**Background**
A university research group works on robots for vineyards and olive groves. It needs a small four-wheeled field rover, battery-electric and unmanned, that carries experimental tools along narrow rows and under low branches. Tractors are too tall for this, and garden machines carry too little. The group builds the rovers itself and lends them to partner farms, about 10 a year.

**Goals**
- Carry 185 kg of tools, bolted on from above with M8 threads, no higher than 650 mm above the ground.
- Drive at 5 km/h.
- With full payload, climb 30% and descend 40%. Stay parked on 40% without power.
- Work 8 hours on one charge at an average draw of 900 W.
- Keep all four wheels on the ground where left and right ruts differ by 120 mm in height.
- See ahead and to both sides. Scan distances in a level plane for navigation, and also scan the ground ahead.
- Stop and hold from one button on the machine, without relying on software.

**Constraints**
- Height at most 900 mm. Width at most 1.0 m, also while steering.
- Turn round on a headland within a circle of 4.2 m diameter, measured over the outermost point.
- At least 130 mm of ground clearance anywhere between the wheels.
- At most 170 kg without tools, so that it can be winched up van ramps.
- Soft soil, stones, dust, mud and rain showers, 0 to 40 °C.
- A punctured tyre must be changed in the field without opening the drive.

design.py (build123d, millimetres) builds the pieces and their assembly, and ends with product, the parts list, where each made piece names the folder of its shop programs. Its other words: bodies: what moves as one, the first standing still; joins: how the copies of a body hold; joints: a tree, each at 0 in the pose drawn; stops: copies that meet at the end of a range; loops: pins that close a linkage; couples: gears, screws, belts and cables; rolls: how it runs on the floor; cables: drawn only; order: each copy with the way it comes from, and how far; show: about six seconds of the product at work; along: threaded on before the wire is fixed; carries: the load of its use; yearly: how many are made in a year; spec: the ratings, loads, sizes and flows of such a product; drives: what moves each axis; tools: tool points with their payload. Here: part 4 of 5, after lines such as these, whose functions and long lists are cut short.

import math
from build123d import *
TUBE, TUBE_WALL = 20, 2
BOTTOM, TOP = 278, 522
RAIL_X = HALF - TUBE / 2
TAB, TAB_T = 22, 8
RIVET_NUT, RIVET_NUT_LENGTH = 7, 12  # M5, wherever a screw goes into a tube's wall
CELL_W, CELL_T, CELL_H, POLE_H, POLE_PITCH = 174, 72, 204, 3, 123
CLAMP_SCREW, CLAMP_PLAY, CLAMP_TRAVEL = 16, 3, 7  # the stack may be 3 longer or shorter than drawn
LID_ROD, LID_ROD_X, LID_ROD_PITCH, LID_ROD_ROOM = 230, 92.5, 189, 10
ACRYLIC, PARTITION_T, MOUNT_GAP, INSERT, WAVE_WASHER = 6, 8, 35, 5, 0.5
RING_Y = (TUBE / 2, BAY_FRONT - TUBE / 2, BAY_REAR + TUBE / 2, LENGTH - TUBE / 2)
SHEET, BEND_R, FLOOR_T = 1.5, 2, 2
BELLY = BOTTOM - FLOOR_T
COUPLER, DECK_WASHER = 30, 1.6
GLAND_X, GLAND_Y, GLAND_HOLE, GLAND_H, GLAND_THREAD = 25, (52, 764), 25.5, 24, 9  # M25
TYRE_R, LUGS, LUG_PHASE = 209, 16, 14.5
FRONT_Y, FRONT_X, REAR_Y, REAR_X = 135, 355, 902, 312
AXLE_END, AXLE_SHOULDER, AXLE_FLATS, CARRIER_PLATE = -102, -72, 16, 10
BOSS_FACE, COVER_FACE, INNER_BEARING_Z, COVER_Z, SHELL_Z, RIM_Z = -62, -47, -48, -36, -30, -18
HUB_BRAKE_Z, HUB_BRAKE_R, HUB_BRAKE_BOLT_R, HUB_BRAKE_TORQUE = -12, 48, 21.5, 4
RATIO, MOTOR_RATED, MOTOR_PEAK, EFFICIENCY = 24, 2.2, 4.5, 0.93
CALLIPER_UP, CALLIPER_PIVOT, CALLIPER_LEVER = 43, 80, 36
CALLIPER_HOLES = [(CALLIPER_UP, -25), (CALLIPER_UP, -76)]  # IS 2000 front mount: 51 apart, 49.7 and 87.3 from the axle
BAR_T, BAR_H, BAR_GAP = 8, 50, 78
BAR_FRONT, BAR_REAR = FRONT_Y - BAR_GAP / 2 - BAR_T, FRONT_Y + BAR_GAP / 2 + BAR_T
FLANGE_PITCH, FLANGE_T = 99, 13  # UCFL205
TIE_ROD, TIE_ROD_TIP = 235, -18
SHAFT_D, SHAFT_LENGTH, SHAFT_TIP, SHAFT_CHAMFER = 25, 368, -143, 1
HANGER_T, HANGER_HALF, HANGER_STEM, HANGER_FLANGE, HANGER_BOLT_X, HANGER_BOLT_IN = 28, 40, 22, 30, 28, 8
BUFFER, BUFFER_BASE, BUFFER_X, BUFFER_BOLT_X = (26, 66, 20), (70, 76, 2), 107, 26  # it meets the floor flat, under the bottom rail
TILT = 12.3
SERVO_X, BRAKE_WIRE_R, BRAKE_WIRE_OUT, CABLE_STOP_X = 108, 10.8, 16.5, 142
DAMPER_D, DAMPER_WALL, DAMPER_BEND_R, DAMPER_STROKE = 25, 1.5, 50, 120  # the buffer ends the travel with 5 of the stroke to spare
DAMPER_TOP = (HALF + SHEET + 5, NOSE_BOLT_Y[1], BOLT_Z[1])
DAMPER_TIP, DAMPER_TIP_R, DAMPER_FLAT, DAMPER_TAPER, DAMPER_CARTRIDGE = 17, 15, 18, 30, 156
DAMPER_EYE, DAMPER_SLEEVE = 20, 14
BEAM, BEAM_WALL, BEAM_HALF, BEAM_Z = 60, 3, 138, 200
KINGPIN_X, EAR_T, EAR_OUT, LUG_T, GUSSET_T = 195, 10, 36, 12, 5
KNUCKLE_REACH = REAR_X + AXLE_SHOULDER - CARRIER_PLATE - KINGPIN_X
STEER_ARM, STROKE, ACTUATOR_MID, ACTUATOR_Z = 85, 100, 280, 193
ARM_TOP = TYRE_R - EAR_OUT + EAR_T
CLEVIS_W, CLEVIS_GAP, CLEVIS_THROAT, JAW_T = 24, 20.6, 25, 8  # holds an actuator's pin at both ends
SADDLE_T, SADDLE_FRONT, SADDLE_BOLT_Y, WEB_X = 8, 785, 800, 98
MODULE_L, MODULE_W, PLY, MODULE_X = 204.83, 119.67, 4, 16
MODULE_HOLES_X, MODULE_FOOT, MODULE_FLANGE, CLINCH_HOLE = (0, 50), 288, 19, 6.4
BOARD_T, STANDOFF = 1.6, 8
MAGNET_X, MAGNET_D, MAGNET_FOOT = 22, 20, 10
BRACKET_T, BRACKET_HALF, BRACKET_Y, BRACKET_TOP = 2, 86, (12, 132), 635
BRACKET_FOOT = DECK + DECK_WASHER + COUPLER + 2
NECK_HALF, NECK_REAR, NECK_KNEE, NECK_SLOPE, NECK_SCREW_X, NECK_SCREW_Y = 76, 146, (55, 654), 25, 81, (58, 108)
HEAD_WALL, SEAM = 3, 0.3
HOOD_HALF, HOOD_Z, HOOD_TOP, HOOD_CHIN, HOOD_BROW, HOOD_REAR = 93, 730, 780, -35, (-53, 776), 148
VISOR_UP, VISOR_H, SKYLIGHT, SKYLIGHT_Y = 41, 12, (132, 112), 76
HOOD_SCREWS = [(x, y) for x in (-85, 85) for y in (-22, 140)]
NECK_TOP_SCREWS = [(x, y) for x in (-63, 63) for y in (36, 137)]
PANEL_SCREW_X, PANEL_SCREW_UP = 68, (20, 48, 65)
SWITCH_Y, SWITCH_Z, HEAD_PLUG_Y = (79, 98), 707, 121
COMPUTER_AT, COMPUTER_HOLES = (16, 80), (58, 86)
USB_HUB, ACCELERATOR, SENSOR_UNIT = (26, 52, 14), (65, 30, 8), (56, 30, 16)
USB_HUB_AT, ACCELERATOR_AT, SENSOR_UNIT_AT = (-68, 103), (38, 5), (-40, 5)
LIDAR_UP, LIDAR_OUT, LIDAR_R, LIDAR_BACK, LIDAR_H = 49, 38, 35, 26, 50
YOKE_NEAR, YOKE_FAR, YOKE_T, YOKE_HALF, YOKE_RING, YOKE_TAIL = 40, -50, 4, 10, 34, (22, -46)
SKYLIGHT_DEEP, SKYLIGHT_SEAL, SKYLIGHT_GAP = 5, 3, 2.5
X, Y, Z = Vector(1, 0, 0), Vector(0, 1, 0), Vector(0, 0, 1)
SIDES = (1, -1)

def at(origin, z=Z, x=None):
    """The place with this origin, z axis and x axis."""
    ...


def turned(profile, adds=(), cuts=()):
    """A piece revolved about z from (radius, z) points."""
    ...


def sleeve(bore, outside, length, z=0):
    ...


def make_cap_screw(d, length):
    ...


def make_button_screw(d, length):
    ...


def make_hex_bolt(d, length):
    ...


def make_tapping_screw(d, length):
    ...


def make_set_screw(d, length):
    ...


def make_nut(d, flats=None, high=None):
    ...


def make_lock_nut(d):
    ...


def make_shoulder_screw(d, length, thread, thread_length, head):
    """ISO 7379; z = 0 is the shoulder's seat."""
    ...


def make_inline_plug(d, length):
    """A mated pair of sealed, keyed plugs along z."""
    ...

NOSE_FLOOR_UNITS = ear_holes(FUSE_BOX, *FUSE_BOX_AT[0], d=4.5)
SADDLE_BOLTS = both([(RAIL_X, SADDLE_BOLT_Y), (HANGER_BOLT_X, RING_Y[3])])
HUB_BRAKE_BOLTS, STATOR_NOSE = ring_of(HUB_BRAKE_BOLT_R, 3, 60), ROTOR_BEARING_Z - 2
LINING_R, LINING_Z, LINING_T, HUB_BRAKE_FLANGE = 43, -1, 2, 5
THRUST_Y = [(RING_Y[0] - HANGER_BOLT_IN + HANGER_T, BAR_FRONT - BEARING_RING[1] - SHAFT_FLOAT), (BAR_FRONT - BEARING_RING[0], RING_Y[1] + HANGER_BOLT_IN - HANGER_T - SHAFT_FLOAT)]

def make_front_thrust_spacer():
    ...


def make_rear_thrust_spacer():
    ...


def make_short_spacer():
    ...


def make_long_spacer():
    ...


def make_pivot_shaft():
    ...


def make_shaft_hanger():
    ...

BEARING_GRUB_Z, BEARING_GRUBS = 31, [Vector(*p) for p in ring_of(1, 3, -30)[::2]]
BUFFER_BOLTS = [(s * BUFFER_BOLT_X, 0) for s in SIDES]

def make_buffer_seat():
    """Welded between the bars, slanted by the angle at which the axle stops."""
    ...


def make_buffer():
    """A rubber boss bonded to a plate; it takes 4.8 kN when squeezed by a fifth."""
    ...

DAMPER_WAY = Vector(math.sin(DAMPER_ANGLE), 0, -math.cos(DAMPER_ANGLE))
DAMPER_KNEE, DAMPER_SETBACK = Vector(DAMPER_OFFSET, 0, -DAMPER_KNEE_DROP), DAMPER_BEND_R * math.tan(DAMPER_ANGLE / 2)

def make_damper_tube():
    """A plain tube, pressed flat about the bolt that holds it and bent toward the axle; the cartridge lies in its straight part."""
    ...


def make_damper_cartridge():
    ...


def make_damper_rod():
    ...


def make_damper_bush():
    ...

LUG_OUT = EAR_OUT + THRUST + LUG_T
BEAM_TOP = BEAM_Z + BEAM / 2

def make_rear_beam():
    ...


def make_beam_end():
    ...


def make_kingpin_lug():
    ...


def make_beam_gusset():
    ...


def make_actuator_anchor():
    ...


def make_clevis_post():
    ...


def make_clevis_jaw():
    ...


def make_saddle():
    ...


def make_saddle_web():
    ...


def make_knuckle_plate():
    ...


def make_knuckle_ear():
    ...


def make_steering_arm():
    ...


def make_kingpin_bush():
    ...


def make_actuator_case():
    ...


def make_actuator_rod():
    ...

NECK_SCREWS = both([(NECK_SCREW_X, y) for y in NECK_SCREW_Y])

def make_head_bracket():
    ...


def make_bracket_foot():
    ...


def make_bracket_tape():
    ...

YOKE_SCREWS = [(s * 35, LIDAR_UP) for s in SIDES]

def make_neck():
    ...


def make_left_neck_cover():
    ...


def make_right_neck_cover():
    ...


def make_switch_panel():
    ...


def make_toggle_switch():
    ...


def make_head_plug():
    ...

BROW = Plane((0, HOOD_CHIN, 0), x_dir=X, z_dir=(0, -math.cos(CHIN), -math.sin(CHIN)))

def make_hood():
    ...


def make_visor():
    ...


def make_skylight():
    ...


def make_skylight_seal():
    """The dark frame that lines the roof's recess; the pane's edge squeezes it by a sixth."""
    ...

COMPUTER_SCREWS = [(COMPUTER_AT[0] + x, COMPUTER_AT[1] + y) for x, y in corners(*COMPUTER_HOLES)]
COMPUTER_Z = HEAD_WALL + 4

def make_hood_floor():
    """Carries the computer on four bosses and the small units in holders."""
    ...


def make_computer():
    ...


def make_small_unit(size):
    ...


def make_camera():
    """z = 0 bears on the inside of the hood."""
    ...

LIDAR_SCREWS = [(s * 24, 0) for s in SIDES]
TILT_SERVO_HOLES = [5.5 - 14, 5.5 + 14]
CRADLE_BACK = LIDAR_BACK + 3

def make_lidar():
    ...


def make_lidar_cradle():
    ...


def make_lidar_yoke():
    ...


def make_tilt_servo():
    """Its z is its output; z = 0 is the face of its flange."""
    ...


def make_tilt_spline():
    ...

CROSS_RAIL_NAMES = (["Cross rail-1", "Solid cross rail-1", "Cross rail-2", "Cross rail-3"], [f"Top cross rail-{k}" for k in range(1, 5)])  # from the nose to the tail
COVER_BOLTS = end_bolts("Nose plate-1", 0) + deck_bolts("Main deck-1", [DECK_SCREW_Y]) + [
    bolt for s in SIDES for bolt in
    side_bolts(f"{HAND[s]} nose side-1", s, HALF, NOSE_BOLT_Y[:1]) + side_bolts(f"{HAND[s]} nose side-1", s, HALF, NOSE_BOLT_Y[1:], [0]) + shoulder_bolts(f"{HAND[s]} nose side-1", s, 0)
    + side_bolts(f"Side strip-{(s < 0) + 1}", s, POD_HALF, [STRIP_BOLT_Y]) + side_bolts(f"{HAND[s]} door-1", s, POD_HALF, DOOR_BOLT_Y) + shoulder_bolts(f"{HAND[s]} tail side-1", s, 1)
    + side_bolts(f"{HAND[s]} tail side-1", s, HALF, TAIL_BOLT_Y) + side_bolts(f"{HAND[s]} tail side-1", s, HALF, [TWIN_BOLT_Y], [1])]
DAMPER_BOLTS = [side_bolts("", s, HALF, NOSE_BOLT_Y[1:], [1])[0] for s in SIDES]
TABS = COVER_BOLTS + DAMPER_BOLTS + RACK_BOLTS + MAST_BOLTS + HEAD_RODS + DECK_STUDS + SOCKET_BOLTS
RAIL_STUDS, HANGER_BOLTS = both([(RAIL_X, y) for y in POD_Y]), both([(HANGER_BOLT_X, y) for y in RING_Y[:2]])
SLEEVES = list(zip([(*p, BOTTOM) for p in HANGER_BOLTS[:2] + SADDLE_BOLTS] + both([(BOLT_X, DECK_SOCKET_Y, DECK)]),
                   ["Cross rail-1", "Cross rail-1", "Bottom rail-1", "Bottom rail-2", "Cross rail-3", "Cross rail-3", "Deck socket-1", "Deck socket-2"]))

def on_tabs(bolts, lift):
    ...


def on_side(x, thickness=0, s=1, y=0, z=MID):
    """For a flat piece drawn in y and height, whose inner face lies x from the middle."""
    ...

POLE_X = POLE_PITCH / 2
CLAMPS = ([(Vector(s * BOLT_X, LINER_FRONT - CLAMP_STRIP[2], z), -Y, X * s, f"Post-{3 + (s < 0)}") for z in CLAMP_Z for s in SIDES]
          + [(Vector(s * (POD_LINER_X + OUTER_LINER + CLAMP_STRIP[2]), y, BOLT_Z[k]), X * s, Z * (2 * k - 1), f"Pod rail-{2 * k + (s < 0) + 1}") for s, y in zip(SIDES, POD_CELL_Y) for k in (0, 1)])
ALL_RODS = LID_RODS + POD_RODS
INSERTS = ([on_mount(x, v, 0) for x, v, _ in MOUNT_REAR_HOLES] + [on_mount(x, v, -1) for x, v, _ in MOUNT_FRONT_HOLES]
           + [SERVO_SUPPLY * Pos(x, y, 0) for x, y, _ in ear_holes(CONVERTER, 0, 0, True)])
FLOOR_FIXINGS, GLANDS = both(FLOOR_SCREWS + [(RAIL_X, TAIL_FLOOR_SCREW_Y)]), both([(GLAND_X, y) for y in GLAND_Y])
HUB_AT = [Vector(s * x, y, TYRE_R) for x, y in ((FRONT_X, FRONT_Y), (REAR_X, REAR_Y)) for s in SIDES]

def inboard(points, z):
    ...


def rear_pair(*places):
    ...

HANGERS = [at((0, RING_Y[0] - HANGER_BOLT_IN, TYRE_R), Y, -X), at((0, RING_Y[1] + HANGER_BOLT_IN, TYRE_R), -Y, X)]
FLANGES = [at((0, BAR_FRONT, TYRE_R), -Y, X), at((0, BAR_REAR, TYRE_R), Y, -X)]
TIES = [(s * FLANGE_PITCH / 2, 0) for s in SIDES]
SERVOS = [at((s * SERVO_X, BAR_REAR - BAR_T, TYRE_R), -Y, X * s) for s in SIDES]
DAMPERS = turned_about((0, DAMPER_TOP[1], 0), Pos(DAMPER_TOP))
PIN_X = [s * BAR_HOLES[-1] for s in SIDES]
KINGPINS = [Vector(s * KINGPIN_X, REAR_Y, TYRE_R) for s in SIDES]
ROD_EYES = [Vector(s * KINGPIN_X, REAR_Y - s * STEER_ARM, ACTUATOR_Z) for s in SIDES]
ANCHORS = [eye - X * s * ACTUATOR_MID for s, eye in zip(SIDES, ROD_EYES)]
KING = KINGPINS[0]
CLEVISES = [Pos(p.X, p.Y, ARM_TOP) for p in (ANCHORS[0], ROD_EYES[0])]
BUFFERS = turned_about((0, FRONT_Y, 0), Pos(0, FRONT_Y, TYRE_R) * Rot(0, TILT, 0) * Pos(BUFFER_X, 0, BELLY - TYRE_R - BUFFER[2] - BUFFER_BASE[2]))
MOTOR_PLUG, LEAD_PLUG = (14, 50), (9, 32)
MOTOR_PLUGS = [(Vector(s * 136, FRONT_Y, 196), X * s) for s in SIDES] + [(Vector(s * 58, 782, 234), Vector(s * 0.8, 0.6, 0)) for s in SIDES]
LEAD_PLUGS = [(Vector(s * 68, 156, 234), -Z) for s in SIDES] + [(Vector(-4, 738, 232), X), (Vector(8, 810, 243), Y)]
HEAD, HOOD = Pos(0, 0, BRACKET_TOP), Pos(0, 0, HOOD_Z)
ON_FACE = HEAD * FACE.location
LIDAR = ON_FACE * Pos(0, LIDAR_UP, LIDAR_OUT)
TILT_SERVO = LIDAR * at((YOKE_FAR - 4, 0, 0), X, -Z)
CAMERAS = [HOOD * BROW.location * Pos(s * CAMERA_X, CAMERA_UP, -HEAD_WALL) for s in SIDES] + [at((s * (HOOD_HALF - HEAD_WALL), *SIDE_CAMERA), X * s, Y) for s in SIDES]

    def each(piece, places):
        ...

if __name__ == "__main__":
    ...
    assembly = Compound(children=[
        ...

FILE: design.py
        *each(make_lock_nut(12), [place * Location((*p, FLANGE_T + 2.5), 30) for place in FLANGES for p in TIES]),  # Tie nut
        at((0, SHAFT_TIP, TYRE_R), Y) * make_pivot_shaft(),  # Pivot shaft-1
        at((0, THRUST_Y[0][0], TYRE_R), Y) * make_front_thrust_spacer(),  # Front thrust spacer-1
        at((0, THRUST_Y[1][0], TYRE_R), Y) * make_rear_thrust_spacer(),  # Rear thrust spacer-1
        *each(make_shaft_hanger(), HANGERS),  # Shaft hanger
        *each(make_set_screw(8, 10), [place * at((0, -SHAFT_D / 2 - 10, HANGER_T / 2), -Y) for place in HANGERS]),  # Hanger set screw
        *each(make_hex_bolt(8, 40), [Pos(x, y, BOTTOM + TUBE) for x, y in HANGER_BOLTS]),  # Hanger bolt
        *each(make_buffer_seat(), [place * Pos(0, 0, -BAR_T) for place in BUFFERS]),  # Buffer seat
        *each(make_buffer(), BUFFERS),  # Buffer
        *each(make_hex_bolt(6, 10), [place * Pos(*p, BUFFER_BASE[2]) for place in BUFFERS for p in BUFFER_BOLTS]),  # Buffer bolt
        *each(make_damper_tube(), DAMPERS),  # Damper tube
        *each(make_damper_cartridge(), DAMPERS),  # Damper cartridge
        *each(make_damper_rod(), DAMPERS),  # Damper rod
        *each(sleeve(8.1, DAMPER_SLEEVE, DAMPER_EYE), [at((x, DAMPER_TOP[1] - DAMPER_EYE / 2, TYRE_R), Y) for x in PIN_X]),  # Damper sleeve
        *each(make_damper_bush(), on_tabs(DAMPER_BOLTS, SHEET + 5)),  # Damper bush
        *each(sleeve(8.4, 16, 1.6), on_tabs(DAMPER_BOLTS, SHEET + 10)),  # Damper washer
        *each(make_cap_screw(8, 25), on_tabs(DAMPER_BOLTS, SHEET + 11.6)),  # Damper bolt
        *each(make_short_spacer(), [at((x, BAR_FRONT + BAR_T, TYRE_R), Y) for x in PIN_X]),  # Short spacer
        *each(make_long_spacer(), [at((x, BAR_REAR - BAR_T, TYRE_R), -Y) for x in PIN_X]),  # Long spacer
        *each(make_hex_bolt(8, 110), [at((x, BAR_FRONT, TYRE_R), -Y) for x in PIN_X]),  # Damper pin
        *each(make_lock_nut(8), [at((x, BAR_REAR, TYRE_R), Y) for x in PIN_X]),  # Damper nut
        *each(make_inline_plug(*MOTOR_PLUG), [at(*place) for place in MOTOR_PLUGS]),  # Motor plug
        *each(make_inline_plug(*LEAD_PLUG), [at(*place) for place in LEAD_PLUGS]),  # Lead plug

        at((-BEAM_HALF, REAR_Y, BEAM_Z), Z, X) * make_rear_beam(),  # Rear beam-1
        *each(make_beam_end(), rear_pair(at((BEAM_HALF, REAR_Y, TYRE_R), X, Z))),  # Beam end
        *each(make_kingpin_lug(), rear_pair(at(KING + Z * (LUG_OUT - LUG_T), Z, -X), at(KING - Z * LUG_OUT, Z, -X))),  # Kingpin lug
        *each(make_beam_gusset(), rear_pair(*[at((BEAM_HALF, REAR_Y + y, BEAM_TOP), -Y, X) for y in (3.5 + GUSSET_T - BEAM / 2, BEAM / 2 - 3.5)])),  # Beam gusset
        *each(make_actuator_anchor(), rear_pair(at((ANCHORS[0].X, ANCHORS[0].Y, ARM_TOP - EAR_T), Z, Y))),  # Actuator anchor
        *each(make_saddle_web(), [on_side(WEB_X - SADDLE_T / 2, SADDLE_T, s, REAR_Y, BEAM_TOP) for s in SIDES]),  # Saddle web
        Pos(0, 0, BELLY - SADDLE_T) * make_saddle(),  # Saddle-1
        *each(make_hex_bolt(8, 35), [Pos(x, y, BOTTOM + TUBE) for x, y in SADDLE_BOLTS]),  # Saddle bolt
        *each(make_kingpin_bush(), rear_pair(*[at(KING + Z * s * (LUG_OUT - LUG_T), Z * s) for s in SIDES])),  # Kingpin bush
        *each(make_knuckle_plate(), rear_pair(at(KING + X * KNUCKLE_REACH, X, Z))),  # Knuckle plate
        *each(make_knuckle_ear(), rear_pair(Pos(KING + Z * (EAR_OUT - EAR_T)))),  # Knuckle ear
        *each(make_steering_arm(), rear_pair(Pos(KING - Z * EAR_OUT))),  # Steering arm
        *each(make_shoulder_screw(12, 16, 10, 16, 18), rear_pair(*[at(KING + Z * s * EAR_OUT, Z * s) for s in SIDES])),  # Kingpin
        *each(make_nut(10, 16, 5), rear_pair(*[at(KING + Z * s * (EAR_OUT - EAR_T), -Z * s, Y) for s in SIDES])),  # Kingpin nut
        *each(make_clevis_post(), rear_pair(*[place * at((0, CLEVIS_THROAT, CLEVIS_GAP / 2), Y, X) for place in CLEVISES])),  # Clevis post
        *each(make_clevis_jaw(), rear_pair(*[place * at((0, 0, CLEVIS_GAP), Z, Y) for place in CLEVISES])),  # Clevis jaw
        *each(make_actuator_case(), rear_pair(Pos(ANCHORS[0]))),  # Actuator case
        *each(make_actuator_rod(), rear_pair(Pos(ANCHORS[0]))),  # Actuator rod
        *each(make_shoulder_screw(8, 30, 6, 11, 13), rear_pair(*CLEVISES)),  # Actuator pin

        Pos(0, 0, BRACKET_FOOT) * make_bracket_foot(),  # Bracket foot-1
        HEAD * make_head_bracket(),  # Head bracket-1
        HEAD * Pos(0, BRACKET_Y[0]) * make_bracket_tape(),  # Bracket tape-1
        HEAD * make_neck(),  # Neck-1
        *each(make_button_screw(4, 30), [HEAD * Pos(*p, HEAD_WALL) for p in NECK_SCREWS]),  # Neck screw
        *each(make_lock_nut(4), [HEAD * at((*p, -BRACKET_T), -Z) for p in NECK_SCREWS]),  # Neck nut
        HEAD * make_left_neck_cover(),  # Left neck cover-1
        HEAD * make_right_neck_cover(),  # Right neck cover-1
        HEAD * make_switch_panel(),  # Switch panel-1
        *each(make_tapping_screw(2.2, 9.5), [ON_FACE * Pos(PANEL_SCREW_X, up) for up in PANEL_SCREW_UP] + [ON_FACE * Pos(-PANEL_SCREW_X, PANEL_SCREW_UP[0])]),  # Panel screw
        *each(make_toggle_switch(), [at((NECK_HALF, y, SWITCH_Z), X, Z) for y in SWITCH_Y]),  # Toggle switch
        *each(make_nut(6, 8, 1.6), [at((NECK_HALF, y, SWITCH_Z), X, Z) for y in SWITCH_Y]),  # Switch nut
        at((NECK_HALF, HEAD_PLUG_Y, SWITCH_Z), X, Y) * make_head_plug(),  # Head connector-1
        HOOD * make_hood_floor(),  # Hood floor-1
        HOOD * make_hood(),  # Hood-1
        HOOD * BROW.location * Pos(0, VISOR_UP, -1.5) * make_visor(),  # Visor-1
        Pos(0, SKYLIGHT_Y, HOOD_TOP - SKYLIGHT_DEEP) * make_skylight(),  # Skylight-1
        Pos(0, SKYLIGHT_Y, HOOD_TOP - SKYLIGHT_DEEP) * make_skylight_seal(),  # Skylight seal-1
        *each(make_tapping_screw(2.9, 9.5), [HOOD * Pos(*p, HEAD_WALL) for p in NECK_TOP_SCREWS] + [HOOD * at((*p, 0), -Z) for p in HOOD_SCREWS]),  # Head screw
        *each(make_tapping_screw(2.9, 13), [ON_FACE * Pos(*p, YOKE_T) for p in YOKE_SCREWS]),  # Yoke screw
        HOOD * Pos(*COMPUTER_AT, COMPUTER_Z) * make_computer(),  # Computer-1
        *each(make_tapping_screw(2.2, 6.5), [HOOD * Pos(*p, COMPUTER_Z + BOARD_T) for p in COMPUTER_SCREWS] + [TILT_SERVO * at((0, y, -2), -Z) for y in TILT_SERVO_HOLES]),  # Tiny screw
        HOOD * Pos(*USB_HUB_AT, HEAD_WALL) * make_small_unit(USB_HUB),  # USB hub-1
        HOOD * Pos(*ACCELERATOR_AT, HEAD_WALL) * make_small_unit(ACCELERATOR),  # Accelerator-1
        HOOD * Pos(*SENSOR_UNIT_AT, HEAD_WALL) * make_small_unit(SENSOR_UNIT),  # Navigation unit-1
        *each(make_camera(), CAMERAS),  # Camera
        LIDAR * make_lidar_yoke(),  # Lidar yoke-1
        LIDAR * make_lidar_cradle(),  # Lidar cradle-1
        LIDAR * make_lidar(),  # Lidar-1
        *each(make_button_screw(3, 8), [LIDAR * place for place in inboard(LIDAR_SCREWS, -CRADLE_BACK)]),  # Lidar screw
        LIDAR * at((YOKE_NEAR - 4, 0, 0), X) * turned([(0, 0), (2, 0), (2, 8), (0, 8)]),  # Lidar pin-1
        TILT_SERVO * make_tilt_servo(),  # Tilt servo-1
        TILT_SERVO * make_tilt_spline(),  # Tilt spline-1
    ])


# ---------------------------------------------------------------- the product

def made(name, material, finish, **more):
    return {name: {"folder": name.lower().replace(" ", "_"), "material": material, "finish": finish, **more}}


def standard(name, size, **more):
    return {name: {"bought": size, **more}}


def bought(name, what, finish, material, grams, **more):
    return {name: {"bought": what, "finish": finish, "material": material, "grams": grams, **more}}


def thread(d, pitch, start, end, male=False):
    return {"male": male, "d": d, "pitch": pitch, "from": list(start), "to": list(end)}


def copies(name, count, first=1):
    return [f"{name}-{first + k}" for k in range(count)]


def named(number, *names):
    return [f"{name}-{number}" for name in names]


ORANGE, GREY, BLACK, WHITE, ZINC = "#f59a00 paint", "#a9adb3 paint", "#25262a paint", "#e6e6ea plastic", "zinc steel"
S235, S355, DC01, ALLOY = "mild steel S235", "structural steel S355", "steel DC01", "aluminium 6061-T6"
MOTOR = "frameless outer-rotor motor 96 x 18 with Hall sensors, 24 V 350 W"
REDUCER = f"two-stage planetary reducer {RATIO}:1, 120 x 27, ring output, 100 N m"
ACTUATOR = f"linear actuator 24 V 20 W, 1500 N, {STROKE} stroke, self-locking, with end switches and potentiometer"
DAMPER = f"hydraulic damper cartridge 22 x {DAMPER_CARTRIDGE}, {DAMPER_STROKE} stroke, with a bushed eye on its rod"
HUB_BRAKE = f"spring-applied brake {2 * HUB_BRAKE_R} x 15, {HUB_BRAKE_TORQUE} N m, released by 12 V 8 W"
WHEEL = "16x6.50-8 chevron tyre with inner tube on a two-piece 8 inch wheel"
GROUPS = [
    (S235, GREY, ["Bottom rail", "Top rail", "Cross rail", "Solid cross rail", "Top cross rail", "Post", "Pod rail", "Pod cross", "Side mount", "Crush sleeve", "Stud sleeve", "Tab", "Pod lug", "Module shoe"]),
    (DC01, GREY, ["Nose floor", "Battery floor", "Tail floor", "Module plate"]),
    (DC01, ORANGE, ["Nose plate", "Tail plate", "Left nose side", "Right nose side", "Left tail side", "Right tail side", "Side strip", "Left door", "Right door", "Nose deck", "Main deck", "Seam strip", "Bracket foot", "Head bracket"]),
    (S235, ORANGE, ["Deck socket", "Rack strap", "Rack arm"]),
    (S235, "#ececec paint", ["Rack bar"]),
    (DC01, BLACK, ["Window rail"]),
    ("acrylic", "#6e625c plastic", ["Window pane"]),
    ("acrylic", "#1d2c3c plastic", ["Visor", "Skylight"]),
    ("acrylic", "clear", ["Partition", "Power mount", "Magnet plate"]),
    ("plywood", BLACK, ["Floor liner", "Side liner", "Front liner", "Pod floor liner", "Inner pod liner", "Outer pod liner", "Long chock", "Short chock", "Battery lid", "Pod lid"]),
    ("rubber EPDM", "black rubber", ["Lid pad", "Skylight seal"]),
    ("foam", "#3a3a3c rubber", ["Cell pad"]),
    ("plywood", "plywood", ["Base ply", "Seat ply", "Roof ply", "Socket ply"]),
    ("card", "#3c7a5a plastic", ["Cell separator"]),
    ("copper", "copper", ["Bus bar"]),
    ("PETG", "#30343a plastic", ["Air fin"]),
    ("FR4", "green plastic", ["Controller board", "Converter board", "Power board"]),
    (ALLOY, "aluminium", ["Hub shell", "Rotor bell", "Shaft hanger"]),
    (ALLOY, "black anodised aluminium", ["Hub cover"]),
    ("alloy steel 42CrMo4", ZINC, ["Hub axle"]),
    ("stainless steel 303", "stainless steel", ["Axle sleeve"]),
    (S235, "#54463c steel", ["Damper tube"]),
    (S355, ZINC, ["Front bar", "Rear bar", "Wheel plate", "Cable stop", "Buffer seat"]),
    (S235, ZINC, ["Bar spacer", "Short spacer", "Long spacer", "Front thrust spacer", "Rear thrust spacer", "Clamp strip"]),
    ("stainless steel 304", "chrome", ["Pivot shaft"]),
    (S355, "#4c5058 paint", ["Rear beam", "Beam end", "Kingpin lug", "Beam gusset", "Actuator anchor", "Saddle web", "Saddle", "Knuckle plate", "Knuckle ear", "Steering arm", "Clevis post", "Clevis jaw"]),
    ("PA12", WHITE, ["Neck", "Switch panel", "Hood", "Hood floor"]),
    ("PA12", "#f08c00 plastic", ["Left neck cover", "Right neck cover"]),
    ("PA12", "#1c1d20 plastic", ["Lidar yoke", "Lidar cradle"]),
]
# Screws in tapped holes, set screws and the axle nuts are fitted with medium threadlocker, which also seals the ring screws
STANDARD = {
    "Plate screw": "ISO7380 M5x12", "Window screw": "ISO7380 M3x12", "Cover screw": "ISO4762 M8x12", "Deck stud": "ROD M8x30", "Rail stud": "ISO4017 M8x40", "Head rod": "ROD M8x70",
    "Socket bolt": "ISO4762 M8x30", "Strap bolt": "ISO4762 M8x20", "Rack screw": "ISO7380 M6x55", "Small nut": "ISO7040 M6", "Socket screw": "ISO7380 M3x10", "Terminal screw": "ISO7380 M6x10",
    "Connector screw": "TAPPING 2.9x25", "Mount bolt": "ISO4762 M4x35", "Magnet": f"MAGNET {MAGNET_D}x3", "Unit screw": "ISO7380 M4x10", "Insert": "INSERT M4x6", "Terminal washer": "DIN137 M6",
    "Ear screw": "ISO7380 M4x16", "Ear nut": "ISO10511 M4", "Ring screw": "ISO4026 M6x10", "Window nut": "ISO10511 M3", "Socket nut": "ISO10511 M3", "Kingpin nut": "ISO4035 M10", "Adjuster nut": "ISO4035 M6",
    "Fin screw": "TAPPING 2.9x16", "Module screw": "TAPPING 2.9x13", "Board screw": "ISO7045 M2x5", "Hub screw": "ISO4762 M6x20", "Cover O-ring": "ORING 125x2",
    "Hub cover screw": "ISO4762 M5x16", "Hub brake screw": "ISO7380 M4x8", "Clinch nut": "CLINCH M5", "Deck washer": "ISO7089 M8",
    "Clamp screw": f"ISO4026 M8x{CLAMP_SCREW}", "Lid rod": f"ROD M5x{LID_ROD}", "Lid washer": "ISO7089 M5", "Lid nut": "ISO7040 M5",
    "Main bearing inner": "BEARING 6004", "Main bearing outer": "BEARING 6004", "Cap bearing inner": "BEARING 6002", "Cap bearing outer": "BEARING 6002", "Rotor bearing inner": "BEARING 6004", "Rotor bearing outer": "BEARING 6004",
    "Axle nut": "ISO4032 M20x1.5", "Disc screw": "ISO7380 M5x10", "Calliper screw": "ISO4762 M6x16", "Servo screw": "ISO7380 M3x8", "Bearing set screw": "ISO4026 M6x6", "Tie rod": f"ROD M12x{TIE_ROD}",
    "Tie washer": "ISO7089 M12", "Tie nut": "ISO7040 M12", "Hanger set screw": "ISO4026 M8x10", "Hanger bolt": "ISO4017 M8x40", "Buffer bolt": "ISO4017 M6x10", "Damper washer": "ISO7089 M8",
    "Damper bolt": "ISO4762 M8x25", "Damper nut": "ISO7040 M8", "Saddle bolt": "ISO4017 M8x35", "Neck screw": "ISO7380 M4x30", "Neck nut": "ISO10511 M4",
    "Panel screw": "TAPPING 2.2x9.5", "Head screw": "TAPPING 2.9x9.5", "Yoke screw": "TAPPING 2.9x13", "Tiny screw": "TAPPING 2.2x6.5", "Lidar screw": "ISO7380 M3x8", "Lidar pin": "ISO2338 4x8",
}
BOUGHT = [
    bought("Grommet", "cable grommet 3 x 6", "black rubber", "rubber EPDM", 0.3),
    bought("Gland", "cable gland M25x1.5 with a multi-hole insert", "black plastic", "PA6", 18, threads=[thread(25, 1.5, (0, 0, 0), (0, 0, -GLAND_THREAD), True)]),
    bought("Gland nut", "lock nut M25x1.5", "black plastic", "PA6", 3, threads=[thread(25, 1.5, (0, 0, 0), (0, 0, 5))]),
    bought("Rivet nut", "blind rivet nut M5 with a small head", ZINC, "steel", 1.6, threads=[thread(5, 0.8, (0, 0, 4), (0, 0, RIVET_NUT_LENGTH))]),
    bought("Cable bung", "single-cable seal 7 x 9", "black rubber", "silicone", 0.4),
    bought("Seam seal", "sealing strip 1.2 x 1.5", "black rubber", "rubber EPDM", 0.5),
    bought("Floor filter", "filter mat G3, 6 thick, with a self-adhesive rim", "#3a3a3c rubber", "foam", 2),
    bought("Air vent", "snap-in vent 44 x 44 with rain hood and filter", "black plastic", "PA6", 14),
    bought("Motor plug", "sealed inline plug pair for a hub motor, 3 x 40 A and 8 x 2 A", "black plastic", "PA6", 30),
    bought("Lead plug", "sealed inline plug pair, five poles, 8 A", "black plastic", "PA6", 8),
    bought("Cable adjuster", "barrel adjuster M6 for a brake cable", ZINC, "steel", 5, threads=[thread(6, 1, (0, 0, 16), (0, 0, -2), True)]),
    bought("Charge fuse", "covered two-way fuse holder, 32 V, with 50 A and 30 A fuses", "black plastic", "PA6", 45),
    bought("Coupling nut", "coupling nut M8 x 30", ZINC, "steel", 22, threads=[thread(8, 1.25, (0, 0, 0), (0, 0, COUPLER))]),
    bought("Head washer", "wide washer DIN 9021 M8", ZINC, "steel", 6),
    bought("Tail lamp", "LED marker lamp 12 V 1 W with M5 stud", "#d8401e plastic", "PC", 25, threads=[thread(5, 0.8, (0, 0, 0), (0, 0, 0.5 - TAB_T), True)]),
    bought("Stop button", "latching emergency stop button 22 mm, 2 NC, 24 V 6 A", "red plastic", "PA6", 60, threads=[thread(22, 1, (0, 0, 0), (0, 0, -14), True)]),
    bought("Stop button nut", "lock nut M22x1", ZINC, "brass", 5, threads=[thread(22, 1, (0, 0, 0), (0, 0, 4))]),
    bought("Panel socket", "XT60E panel socket 30 A", "#f0a81c plastic", "PA6", 6),
    bought("Socket cap", "dust cap for an XT60E socket", "black rubber", "silicone", 2),
    bought("Open cap", "tethered dust cap for an XT60E socket", "black rubber", "silicone", 3),
    bought("Head cable plug", "XT60 plug pair 30 A", "#f2b42a plastic", "PA6", 8),
    bought("Spare plug", "XT30 plug 15 A", "#f2b42a plastic", "PA6", 2),
    bought("Antenna puck", "GNSS antenna 3.3 V with a magnet in its base", "black plastic", "ABS", 60),
    bought("Whip antenna", "2.4 GHz whip antenna with M6 bulkhead stud", WHITE, "TPE", 15, threads=[thread(6, 1, (0, 0, 0), (0, 0, -9), True)]),
    bought("Mast", "fibreglass radio antenna 22 x 250 with foot", "#77787c plastic", "PBT-GF30", 140),
    bought("Mast cap", "fibreglass radio antenna 22 x 250 with foot", "aluminium", ALLOY, 8),
    bought("Cell", "LiFePO4 prismatic cell 3.2 V 302 Ah", "#2f6fc4 plastic", "aluminium", 5500, threads=[thread(6, 1, (s * POLE_X, 0, CELL_H + POLE_H), (s * POLE_X, 0, CELL_H + POLE_H - 8)) for s in SIDES]),
    bought("Short link", "insulated flexible cell link, tinned braid 50 mm2, slots 74 apart", "tin", "copper", 42),
    bought("Long link", "insulated flexible cell link, tinned braid 50 mm2, slots 106 apart", "tin", "copper", 58),
    bought("Cable lug", "crimp ring terminal 25 mm2 M6", "tin", "copper", 7),
    bought("Bus lug", "right-angle crimp ring terminal 25 mm2 M6", "tin", "copper", 8),
    bought("Charge connector", "two-pole connector SB50, 50 A", "grey plastic", "PC", 40),
    bought("Mount spacer", f"hexagon spacer M4 x {MOUNT_GAP}", "brass", "brass", 9, threads=[thread(4, 0.7, (0, 0, 0), (0, 0, MOUNT_GAP))]),
    bought("Management unit", "battery management unit 8S LiFePO4 250 A, with protection and thermistor", "#b8332a paint", "aluminium", 420),
    bought("Breaker", "switchable panel breaker 48 V 150 A, sealed, with boots on its studs", "black plastic", "PBT-GF30", 160),
    bought("Logic converter", "step-down converter 24 V to 5 V 10 A", "aluminium", "aluminium", 120),
    bought("Relay converter", "step-down converter 24 V to 12 V 5 A", "aluminium", "aluminium", 120),
    bought("Servo converter", "step-down converter 24 V to 5 V 10 A", "aluminium", "aluminium", 120),
    bought("Fuse module", "fuse box with eight blade fuses, 32 V, and an 80 A relay with a 12 V coil", "black plastic", "PA6", 220),
    bought("Steering driver", "dual H-bridge motor driver 24 V 2 x 7 A, with a servo-pulse input for each bridge", "#2c4f9e plastic", "aluminium", 60),
    bought("Receiver", "radio receiver 12 V with serial output and a 10 A wireless relay", "black plastic", "ABS", 25),
    bought("Motor controller", "brushless motor controller 24 V 350 W, 30 A peak", "aluminium", "aluminium", 210),
    bought("Fan", "fan 80 x 25, 12 V 2 W", "black plastic", "PBT-GF30", 75),
    bought("Temperature probe", "digital temperature probe DS18B20", "black plastic", "PA6", 1),
    bought("Board standoff", "standoff M2 x 8, male and female", "brass", "brass", 0.6, threads=[thread(2, 0.4, (0, 0, STANDOFF), (0, 0, STANDOFF - 5)), thread(2, -0.4, (0, 0, 0), (0, 0, 0.5 - PLY), True)]),
    bought("Tyre", WHEEL, "#23262b rubber", "rubber NR", 3600),
    bought("Rim", WHEEL, "aluminium", "aluminium A356", 480),
    bought("Wheel centre", WHEEL, BLACK, "aluminium A356", 520),
    bought("Lip seal", "shaft seal 28 x 35 x 5", "black rubber", "rubber NBR", 4),
    bought("Stator", MOTOR, "steel", "electrical steel M270-35A", 470),
    bought("Winding", MOTOR, "copper", "copper", 260),
    bought("Hall sensor", MOTOR, "green plastic", "FR4", 8),
    bought("Magnet ring", MOTOR, "steel", "steel", 270),
    bought("Hub brake", HUB_BRAKE, ZINC, "steel", 460, threads=[thread(4, 0.7, (*p, HUB_BRAKE_Z), (*p, HUB_BRAKE_Z + HUB_BRAKE_FLANGE)) for p in HUB_BRAKE_BOLTS]),
    bought("Hub brake lining", HUB_BRAKE, "#5a4a3c plastic", "phenolic laminate", 14),
    bought("Sun gear", REDUCER, "steel", "steel", 45),
    bought("Planet carrier", REDUCER, "#e4e0d0 plastic", "steel", 560),
    bought("Gear ring", REDUCER, "steel", "steel", 480),
    bought("Key", "parallel key DIN 6885 A 6x6x20", "steel", "steel C45", 5),
    bought("Circlip", "circlip DIN 471 19x1.2", "blackened steel", "spring steel", 1.1, flexible=True),
    bought("Brake disc", "brake disc 160, six holes on 44", "stainless steel", "stainless steel 420", 130),

    bought("Calliper", "cable disc brake calliper, IS 51", BLACK, "aluminium", 150, threads=[thread(6, 1, (*p, AXLE_SHOULDER), (*p, BOSS_FACE - 3.5)) for p in CALLIPER_HOLES]),
    bought("Calliper lever", "cable disc brake calliper, IS 51", "aluminium", "steel", 25),
    bought("Brake servo", "servo 5 V 15 W, 2.1 N m, with cable drum", "#2b4f9c plastic", "PA6", 60),
    bought("Brake drum", "servo 5 V 15 W, 2.1 N m, with cable drum", "#2b4f9c paint", "aluminium", 8),
    bought("Flange bearing", "flange bearing unit UCFL205", "#23304a paint", "cast iron", 520),
    bought("Flange bearing ring", "flange bearing unit UCFL205", "steel", "bearing steel 100Cr6", 110, threads=[thread(6, 1, *[way * r + Z * BEARING_GRUB_Z for r in (SHAFT_D / 2, 17)]) for way in BEARING_GRUBS]),
    bought("Buffer", "rubber buffer 26 x 66 x 20, 80 Shore A, on a plate", "#232c44 rubber", "rubber NR", 115),
    bought("Damper cartridge", DAMPER, "blackened steel", "steel", 210),
    bought("Damper rod", DAMPER, "chrome", "steel", 130),
    bought("Damper bush", "steel-sleeved rubber mounting bush 8 x 14 x 10", "black rubber", "rubber NR", 3),
    bought("Damper sleeve", "hardened pivot sleeve 8 x 14 x 20", "steel", "steel", 16),
    bought("Damper pin", "hexagon bolt ISO 4014 M8x110, with a plain shank", ZINC, "steel", 48, threads=[thread(8, 1.25, (0, 0, -88), (0, 0, -110), True)]),
    bought("Kingpin bush", "flanged bronze bush 12 x 16 x 14", "bronze", "sintered bronze", 12),
    bought("Kingpin", "shoulder screw ISO 7379 12x16 M10", ZINC, "steel", 38, threads=[thread(10, 1.5, (0, 0, 0), (0, 0, -16), True)]),
    bought("Actuator case", ACTUATOR, "aluminium", "aluminium", 850),
    bought("Actuator rod", ACTUATOR, "chrome", "stainless steel 304", 170),
    bought("Actuator pin", "shoulder screw ISO 7379 8x30 M6", ZINC, "steel", 19, threads=[thread(6, 1, (0, 0, 0), (0, 0, -11), True)]),
    bought("Bracket tape", "self-adhesive hook-and-loop tape 32 mm", "#17181b plastic", "PA6", 2),
    bought("Toggle switch", "miniature toggle switch 6 mm, 28 V 5 A", "chrome", "steel", 5, threads=[thread(6, 0.75, (0, 0, -3), (0, 0, 5), True)]),
    bought("Switch nut", "panel nut M6x0.75", "chrome", "brass", 0.4, threads=[thread(6, 0.75, (0, 0, 0), (0, 0, 1.6))]),
    bought("Head connector", "six-pole MPX connector 35 A", "#13705a plastic", "PA6", 6),
    bought("Computer", "single-board graphics computer 5 V 10 W with 128 GB card, Wi-Fi and four USB ports", "#20262a plastic", "FR4", 140),
    bought("USB hub", "four-port USB hub with its own 5 V input", "grey plastic", "ABS", 20),
    bought("Accelerator", "USB neural accelerator 5 V 2 W", "aluminium", "aluminium", 20),
    bought("Navigation unit", "microcontroller module with inertial sensor and GNSS receiver, USB and 5 V input", "#1f5fa8 plastic", "FR4", 25),
    bought("Camera", "USB camera module 5 V 1 W", "#15181d plastic", "ABS", 10),
    bought("Lidar", "360 degree planar lidar 5 V 2 W", "#15181d plastic", "ABS", 170, threads=[thread(3, 0.5, (*p, -LIDAR_BACK), (*p, 7 - LIDAR_BACK)) for p in LIDAR_SCREWS]),
    bought("Tilt servo", "metal-geared micro servo 5 V, 0.18 N m", "black plastic", "PA6", 13),
    bought("Tilt spline", "metal-geared micro servo 5 V, 0.18 N m", "brass", "brass", 1),
]
PIECES = {k: v for entry in [made(name, material, finish) for material, finish, names in GROUPS for name in names] + [standard(*s) for s in STANDARD.items()] + BOUGHT for k, v in entry.items()}
PIECES["Tab"]["threads"] = [thread(8, 1.25, (0, 0, 0), (0, 0, TAB_T))]
for plated in ("Cover screw", "Damper bolt", "Strap bolt", "Socket bolt"):
    PIECES[plated]["finish"] = ZINC


# ---------------------------------------------------------------- bodies and joins

HANDS = ("left", "right")
CORNERS = [f"{end} {hand}" for end in ("front", "rear") for hand in HANDS]
CARRIERS = ["front axle", "front axle", "left knuckle", "right knuckle"]
HUB_FIXED = ("Hub axle", "Axle sleeve", "Hub brake", "Main bearing inner", "Cap bearing inner", "Rotor bearing inner", "Stator", "Winding", "Hall sensor", "Planet carrier", "Cable bung", "Circlip", "Axle nut")
HUB_TURNING = ("Tyre", "Rim", "Wheel centre", "Hub shell", "Hub cover", "Cover O-ring", "Lip seal", "Main bearing outer", "Cap bearing outer", "Gear ring")
HUB_ROTOR = ("Rotor bell", "Magnet ring", "Sun gear", "Rotor bearing outer", "Hub brake lining")


def share(name, count, number):
    """The copies that belong to unit number 1, 2, ... when each unit has that many."""
    return copies(name, count, count * (number - 1) + 1)


BODIES = {
    "frame": ["Bottom rail-1"],
    "front axle": ["Front bar-1", "Rear bar-1", *copies("Tie washer", 4), *copies("Tie nut", 4), *copies("Servo screw", 8), *copies("Calliper screw", 4), *copies("Key", 4),
                   *copies("Hub brake screw", 6), *copies("Buffer bolt", 4)] + [
        copy for n in (1, 2) for copy in named(n, *HUB_FIXED, "Wheel plate", "Bar spacer", "Flange bearing", "Tie rod", "Short spacer", "Long spacer", "Damper pin", "Damper nut", "Brake servo", "Calliper",
                                                "Cable stop", "Cable adjuster", "Adjuster nut", "Buffer seat", "Buffer", "Damper sleeve", "Motor plug", "Lead plug")],
    "lidar": ["Lidar-1", "Lidar cradle-1", "Tilt spline-1", *copies("Lidar screw", 2)],
}
for n, hand in enumerate(HANDS, 1):
    BODIES[f"{hand} knuckle"] = (named(n, "Knuckle plate", "Knuckle ear", "Steering arm") + share("Kingpin", 2, n) + share("Kingpin nut", 2, n) + named(2 * n, "Actuator pin", "Clevis post", "Clevis jaw")
                                 + named(n + 2, *HUB_FIXED) + share("Key", 2, n + 2) + share("Hub brake screw", 3, n + 2))
    for part in ("Actuator case", "Actuator rod", "Damper tube", "Damper rod", "Brake drum", "Calliper lever"):
        BODIES[f"{hand} {part.lower()}"] = named(n, part)
    BODIES[f"{hand} damper tube"] += named(n, "Damper cartridge")
for n, corner in enumerate(CORNERS, 1):
    BODIES[f"{corner} wheel"] = named(n, *HUB_TURNING) + share("Hub screw", 6, n) + share("Hub cover screw", 6, n) + share("Ring screw", 2, n) + (named(n, "Brake disc") + share("Disc screw", 6, n) if n < 3 else [])
    BODIES[f"{corner} rotor"] = named(n, *HUB_ROTOR)


def joined(how, one, *others):
    return [[other, one, how] for other in others]


JOINS = [[f"Tab-{k}", rail, "weld"] for k, (*_, rail) in enumerate(TABS + CLAMPS, 1)] + [[f"Crush sleeve-{k}", tube, "weld"] for k, (_, tube) in enumerate(SLEEVES, 1)]
RIVETED_RAILS = [f"{'Bottom' if abs(x) == RAIL_X else 'Pod'} rail-{(x < 0) + 1}" for x, _ in FLOOR_FIXINGS] + ["Battery floor-1"] * len(ALL_RODS)
JOINS += [[f"Rivet nut-{k}", rail, "crimp"] for k, rail in enumerate(RIVETED_RAILS, 1)]
for n in (1, 2):
    posts, pod_posts = copies("Post", 8)[n - 1::2], copies("Post", 4, 9)[n - 1::2]
    for level, rail in enumerate(named(n, "Bottom rail", "Top rail")):
        crosses = copies("Pod cross", 4, 4 * level + 1)[n - 1::2]
        JOINS += joined("weld", rail, *CROSS_RAIL_NAMES[level], *posts, *crosses) + joined("weld", f"Pod rail-{2 * level + n}", *pod_posts, *crosses)
    JOINS += joined("weld", posts[2], *copies("Side mount", 4)[n - 1::2]) + joined("weld", pod_posts[0], f"Pod lug-{n}") + joined("weld", f"Rack strap-{n}", f"Rack arm-{n}")
    JOINS += joined("weld", f"Top rail-{n}", *copies("Stud sleeve", 4)[n - 1::2])
    JOINS += joined("weld", f"Wheel plate-{n}", "Front bar-1", "Rear bar-1") + joined("weld", f"Knuckle plate-{n}", *named(n, "Knuckle ear", "Steering arm"))
    JOINS += joined("weld", "Rear beam-1", *named(n, "Beam end", "Actuator anchor", "Saddle web"), *share("Beam gusset", 2, n)) + joined("weld", "Saddle-1", f"Saddle web-{n}")
    JOINS += joined("weld", f"Beam end-{n}", *share("Kingpin lug", 2, n), *share("Beam gusset", 2, n))
    JOINS += joined("rests", "Battery floor-1", *share("Side liner", 2, n), *named(n, "Pod floor liner", "Inner pod liner", "Outer pod liner")) + joined("rests", f"Pod floor liner-{n}", f"Cell-{6 + n}")
    JOINS += joined("weld", f"Clevis post-{2 * n - 1}", f"Actuator anchor-{n}", f"Clevis jaw-{2 * n - 1}") + joined("weld", f"Clevis post-{2 * n}", f"Steering arm-{n}", f"Clevis jaw-{2 * n}")
    JOINS += joined("weld", "Rear bar-1", f"Cable stop-{n}") + joined("glue", f"Pod floor liner-{n}", *named(n, "Long chock", "Short chock"))
    JOINS += joined("glue", "Front liner-1", *named(n, "Cell pad", "Clamp strip")) + joined("glue", f"Outer pod liner-{n}", *named(n + 2, "Cell pad", "Clamp strip"))
    JOINS += joined("glue", "Battery lid-1", *share("Lid pad", 6, n)) + joined("glue", f"Pod lid-{n}", *share("Lid pad", 2, n + 6))
    JOINS += joined("weld", CROSS_RAIL_NAMES[0][2 * n - 1], *share("Module shoe", 2, n)) + joined("press", f"Module plate-{n}", *share("Clinch nut", 2, n))
    JOINS += joined("weld", f"Buffer seat-{n}", "Front bar-1", "Rear bar-1") + joined("glue", f"Damper tube-{n}", f"Damper cartridge-{n}")
    JOINS += joined("glue", ("Nose floor-1", "Tail floor-1")[n - 1], f"Floor filter-{n}") + joined("snap", ("Right nose side-1", "Tail plate-1")[n - 1], f"Air vent-{n}")
    JOINS += joined("glue", "Magnet plate-1", f"Magnet-{n}") + joined("magnet", "Nose plate-1", f"Magnet-{n}") + joined("press", f"Panel socket-{n + 1}", f"Socket cap-{n}")
    JOINS += joined("glue", f"Base ply-{2 * n}", f"Base ply-{2 * n - 1}", f"Seat ply-{n}") + joined("glue", f"Seat ply-{n}", *share("Air fin", 4, n))
    JOINS += joined("glue", f"Roof ply-{n}", *named(n, "Socket ply", "Fan"), *share("Temperature probe", 2, n), *share("Power board", 2, n))
for n in range(1, 5):
    JOINS += joined("press", f"Kingpin lug-{n}", f"Kingpin bush-{n}") + joined("glue", "Hood-1", f"Camera-{n}")
    JOINS += joined("press", f"Hub axle-{n}", *named(n, "Stator", "Cable bung")) + joined("glue", f"Hub axle-{n}", f"Rotor bearing inner-{n}")
    JOINS += joined("press", f"Hub cover-{n}", *named(n, "Main bearing outer", "Lip seal")) + joined("press", f"Hub shell-{n}", f"Cap bearing outer-{n}")
    JOINS += joined("press", f"Rotor bell-{n}", f"Rotor bearing outer-{n}") + joined("glue", f"Rotor bell-{n}", *named(n, "Magnet ring", "Sun gear"))
JOINS += joined("rests", "Battery floor-1", "Floor liner-1", "Front liner-1", "Partition-1") + joined("rests", "Floor liner-1", *copies("Cell", 6), *copies("Cell separator", 5))
# The inserts are set with heat
JOINS += joined("press", "Power mount-1", *copies("Insert", len(INSERTS) - 2)) + joined("press", "Magnet plate-1", *copies("Insert", 2, len(INSERTS) - 1)) + joined("snap", "Right tail side-1", "Grommet-1")
JOINS += joined("weld", "Main deck-1", "Seam strip-1") + joined("glue", "Seam strip-1", "Seam seal-1")
JOINS += joined("magnet", "Main deck-1", "Antenna puck-1") + joined("weld", "Bracket foot-1", "Head bracket-1") + joined("glue", "Head bracket-1", "Bracket tape-1")
JOINS += joined("glue", "Hood-1", "Visor-1", "Skylight-1", "Skylight seal-1") + joined("glue", "Hood floor-1", "USB hub-1", "Accelerator-1", "Navigation unit-1") + joined("glue", "Switch panel-1", "Head connector-1")
JOINS += joined("glue", "Lidar yoke-1", "Lidar pin-1") + joined("glue", "Lidar cradle-1", "Tilt spline-1")


# ---------------------------------------------------------------- axes and drives

def listed(vector):
    return [round(v, 4) for v in Vector(vector)]


def joint(name, kind, on, moves, point, axis, travel=None, **more):
    return {"name": name, "type": kind, "on": on, "moves": moves, "at": listed(point), "axis": listed(axis), **({"range": list(travel)} if travel else {}), **more}


def drive(name, by, rated, peak, speed, **more):
    return {"joint": name, "by": by, "rated": round(rated, 2), "peak": round(peak, 2), "speed": speed, **more}


STEER, DAMPER_TRAVEL, DAMPER_SWING, ACTUATOR_SWING = 36, DAMPER_STROKE / 2, 5, 5
BRAKE_PULL, BRAKE_RATIO, LIDAR_TILT = 60, BRAKE_WIRE_R / CALLIPER_LEVER, (-90 - NECK_SLOPE, 8)  # at its lower end the lidar scans level
WHEEL_SPEED = 380  # degrees a second: 5 km/h
JOINTS = [joint("tilt", "hinge", "frame", "front axle", (0, FRONT_Y, TYRE_R), Y, (-TILT, TILT), holds_by="load"),  # the ground rocks it
          joint("lidar tilt", "hinge", "frame", "lidar", LIDAR.position, X, LIDAR_TILT)]
STOPS = [{"joint": "tilt", "at": -s * TILT, "between": [f"Buffer-{n}", "Nose floor-1"]} for n, s in enumerate(SIDES, 1)]
DRIVES = [drive("lidar tilt", ["Tilt servo-1", "Tilt spline-1"], 0.12, 0.18, 300)]
LOOPS, COUPLES = [], []
for k, (hand, s) in enumerate(zip(HANDS, SIDES)):
    damper_top, damper_way = DAMPERS[k].position, Vector(s * DAMPER_WAY.X, 0, DAMPER_WAY.Z)
    JOINTS += [
        joint(f"{hand} steering", "hinge", "frame", f"{hand} knuckle", KINGPINS[k], Z, (-STEER, STEER)),
        joint(f"{hand} actuator swing", "hinge", "frame", f"{hand} actuator case", ANCHORS[k], Z, (-ACTUATOR_SWING, ACTUATOR_SWING)),
        joint(f"{hand} actuator", "slide", f"{hand} actuator case", f"{hand} actuator rod", ROD_EYES[k], X * s, (-STROKE / 2, STROKE / 2)),
        joint(f"{hand} damper swing", "hinge", "frame", f"{hand} damper tube", damper_top, Y, (-DAMPER_SWING, DAMPER_SWING), flexes=f"Damper bush-{k + 1}"),
        joint(f"{hand} damper", "slide", f"{hand} damper tube", f"{hand} damper rod", damper_top + DAMPER_KNEE, damper_way, (-DAMPER_TRAVEL, DAMPER_TRAVEL)),
        joint(f"{hand} brake", "hinge", "front axle", f"{hand} brake drum", SERVOS[k].position, Y * s, (0, BRAKE_PULL)),
        joint(f"{hand} calliper", "hinge", "front axle", f"{hand} calliper lever", HUB_AT[k] + Z * CALLIPER_PIVOT, X * s, (0, BRAKE_PULL * BRAKE_RATIO)),
    ]
    LOOPS += [{"between": [f"{hand} actuator rod", f"{hand} knuckle"], "at": listed(ROD_EYES[k]), "axis": listed(Z)},
              {"between": [f"{hand} damper rod", "front axle"], "at": [PIN_X[k], DAMPER_TOP[1], TYRE_R], "axis": listed(Y)}]
    COUPLES.append({"follows": f"{hand} calliper", "drive": f"{hand} brake", "ratio": BRAKE_RATIO, "cable": True})
    # An actuator's brake is its self-locking screw
    DRIVES += [drive(f"{hand} actuator", named(k + 1, "Actuator case", "Actuator rod"), 1500, 1500, 10, brake=True), drive(f"{hand} brake", named(k + 1, "Brake servo", "Brake drum"), 1.4, 2.1, 300)]
for k, corner in enumerate(CORNERS):
    JOINTS += [joint(f"{corner} {part}", "hinge", CARRIERS[k], f"{corner} {part}", HUB_AT[k], X) for part in ("wheel", "rotor")]
    COUPLES.append({"follows": f"{corner} rotor", "drive": f"{corner} wheel", "ratio": -RATIO, "between": named(k + 1, "Sun gear", "Gear ring"), "unit": True})
    # Springs apply each hub's brake; the discs on the front wheels are the service brakes
    DRIVES.append(drive(f"{corner} wheel", named(k + 1, "Stator", "Magnet ring"), MOTOR_RATED * RATIO * EFFICIENCY, MOTOR_PEAK * RATIO * EFFICIENCY, WHEEL_SPEED, brake=True))


# ---------------------------------------------------------------- order of assembly

def put(what, way=None, travel=0):
    step = {"put": [what] if isinstance(what, str) else list(what)}
    return step | {"from": listed(way), "travel": travel} if way is not None else step


def led(what, *moves):
    return put(what) | {"path": [listed(move) for move in moves]}


def group(name, *steps):
    return {"group": name, "steps": list(steps)}


def by_way(names, ways, travel):
    """One step for the copies that come from each direction."""
    sets = {}
    for name, way in zip(names, ways):
        sets.setdefault(tuple(listed(way)), []).append(name)
    return [put(members, way, travel) for way, members in sets.items()]


def sideways(name, travel, count=2, first=1, each=1):
    """Left copies from the left and right copies from the right; each copies in a row are on one side."""
    return by_way(copies(name, count, first), [X * SIDES[k // each % 2] for k in range(count)], travel)


def cover_screws(*covers):
    bolts = [(f"Cover screw-{k}", normal) for k, (cover, _, normal, _) in enumerate(COVER_BOLTS, 1) if cover in covers]
    return by_way(*zip(*bolts), 25)


def floor_unit_steps(units, count, first):
    return [put(units, Z, 100), put(copies("Ear screw", count, first), Z, 70), put(copies("Ear nut", count, first), -Z, 12)]


def tail_side_steps(n):
    name, out = f"{HANDS[n - 1]} tail side", X * SIDES[n - 1]
    steps = [put(f"Window pane-{n}", out, 20), put(share("Window rail", 2, n), out, 20), put(share("Window screw", 4, n), out, 20), put(share("Window nut", 4, n), -out, 15)]
    return [group(name, put(f"{name.capitalize()}-1"), *steps, *[put("Grommet-1", out, 10)] * (n == 2)), led(f"@{name}", out * 110, Z * 260)]


def socket_steps(first, count):
    return [put(copies("Panel socket", count, first), X, 20), put(copies("Socket screw", 2 * count, 2 * first - 1), X, 15), put(copies("Socket nut", 2 * count, 2 * first - 1), -X, 20)]


def hub_steps(n):
    out = X * SIDES[(n - 1) % 2]
    steps = [
        put(f"Hub axle-{n}"), put(f"Cable bung-{n}", -out, 15),
        group(f"stator {n}", put(named(n, "Stator", "Winding", "Hall sensor")), put(named(n, "Hub brake", "Hub brake lining"), out, 20), put(share("Hub brake screw", 3, n), -out, 35)), put(f"@stator {n}", out, 110),
        group(f"rotor {n}", put(f"Rotor bell-{n}"), put(named(n, "Rotor bearing inner", "Rotor bearing outer"), -out, 50), put(f"Magnet ring-{n}", -out, 30), put(f"Sun gear-{n}", out, 20)),
        put(f"@rotor {n}", out, 110), *by_way(share("Key", 2, n), [Z, -Z], 20), put(f"Gear ring-{n}", out, 60), put(f"Planet carrier-{n}", out, 60), put(f"Circlip-{n}", out, 30),
        group(f"shell {n}", put(f"Hub shell-{n}"), put(named(n, "Cap bearing inner", "Cap bearing outer"), -out, 100)), put(f"@shell {n}", out, 110), *by_way(share("Ring screw", 2, n), [out.cross(Z), Z.cross(out)], 25),
        group(f"cover {n}", put(f"Hub cover-{n}"), put(named(n, "Main bearing inner", "Main bearing outer"), out, 40), put(f"Lip seal-{n}", -out, 20), put(f"Cover O-ring-{n}", out, 20)),
        put(f"@cover {n}", -out, 90), put(share("Hub cover screw", 6, n), -out, 30), put(f"Axle sleeve-{n}", -out, 60)]
    brake = [put(f"Brake disc-{n}", -out, 50), put(share("Disc screw", 6, n), -out, 25)] if n < 3 else []
    return [group(f"hub {n}", *steps, *brake), put(f"@hub {n}", out, 120), led(f"Axle nut-{n}", -out * 21, -Z * 60) if n < 3 else put(f"Axle nut-{n}", -out, 60)]


def wheel_steps(n):
    out = X * SIDES[(n - 1) % 2]
    return [put(named(n, "Tyre", "Rim", "Wheel centre"), out, 160), put(share("Hub screw", 6, n), out, 100)]


def module_steps(n):
    layers = [f"Base ply-{2 * n}", f"Seat ply-{n}", share("Motor controller", 2, n), share("Air fin", 4, n), f"Roof ply-{n}", f"Socket ply-{n}", share("Fin screw", 2, n), share("Temperature probe", 2, n),
              f"Fan-{n}", share("Board standoff", 8, n), named(n, "Controller board", "Converter board"), share("Board screw", 8, n), share("Power board", 2, n)]
    lean = {"at": [MODULE_X, RING_Y[2 * n - 1] + TUBE / 2, MODULE_FOOT], "axis": listed(X), "angle": 6}
    return [group(f"module plate {n}", put(f"Module plate-{n}"), put(share("Clinch nut", 2, n), -Z, 10)),
            group(f"drive module {n}", put(f"Base ply-{2 * n - 1}"), *[put(layer, -Y, 45) for layer in layers], put(f"@module plate {n}", Y, 20), put(share("Module screw", 4, n), Y, 30)),
            led(f"@drive module {n}", Z * 12, -Y * 3, Z * 250) | {"turn": lean}, put(copies("Plate screw", 2, len(FLOOR_FIXINGS) + 2 * n - 1), Z, 40)]


FRAME_ORDER = [
    put("Bottom rail-1"), put(CROSS_RAIL_NAMES[0], -X, 30), put("Bottom rail-2", -X, 30), put(copies("Crush sleeve", 6), Z, 30), *sideways("Pod cross", 30, 4), *sideways("Pod rail", 30),
    put(copies("Post", 12), Z, 30), put(copies("Top rail", 2) + copies("Pod rail", 2, 3), Z, 30), put(copies("Top cross rail", 4) + copies("Pod cross", 4, 5) + copies("Stud sleeve", 4), Z, 30),
    *sideways("Side mount", 30, 4), *by_way(copies("Tab", len(TABS)), [normal for _, _, normal, _ in TABS], 15), *sideways("Pod lug", 20),
    *by_way(copies("Tab", len(CLAMPS), len(TABS) + 1), [way for _, way, *_ in CLAMPS], 20), put(copies("Module shoe", 4), -Y, 20), put(copies("Rivet nut", len(FLOOR_FIXINGS)), -Z, 20),
    *[led(copies("Rail stud", 4)[k::2], -Z * 45, -X * s * 60, Z * 100) for k, s in enumerate(SIDES)],
    put(["Nose floor-1", "Battery floor-1", "Tail floor-1"], -Z, 30), put(copies("Plate screw", len(FLOOR_FIXINGS)), -Z, 20), put(copies("Gland", 4), Z, 40), put(copies("Gland nut", 4), -Z, 15),
    put(copies("Rivet nut", len(ALL_RODS), len(FLOOR_FIXINGS) + 1), -Z, 20), put(copies("Floor filter", 2), Z, 40), *floor_unit_steps(["Fuse module-1"], len(NOSE_FLOOR_UNITS), 1),
]
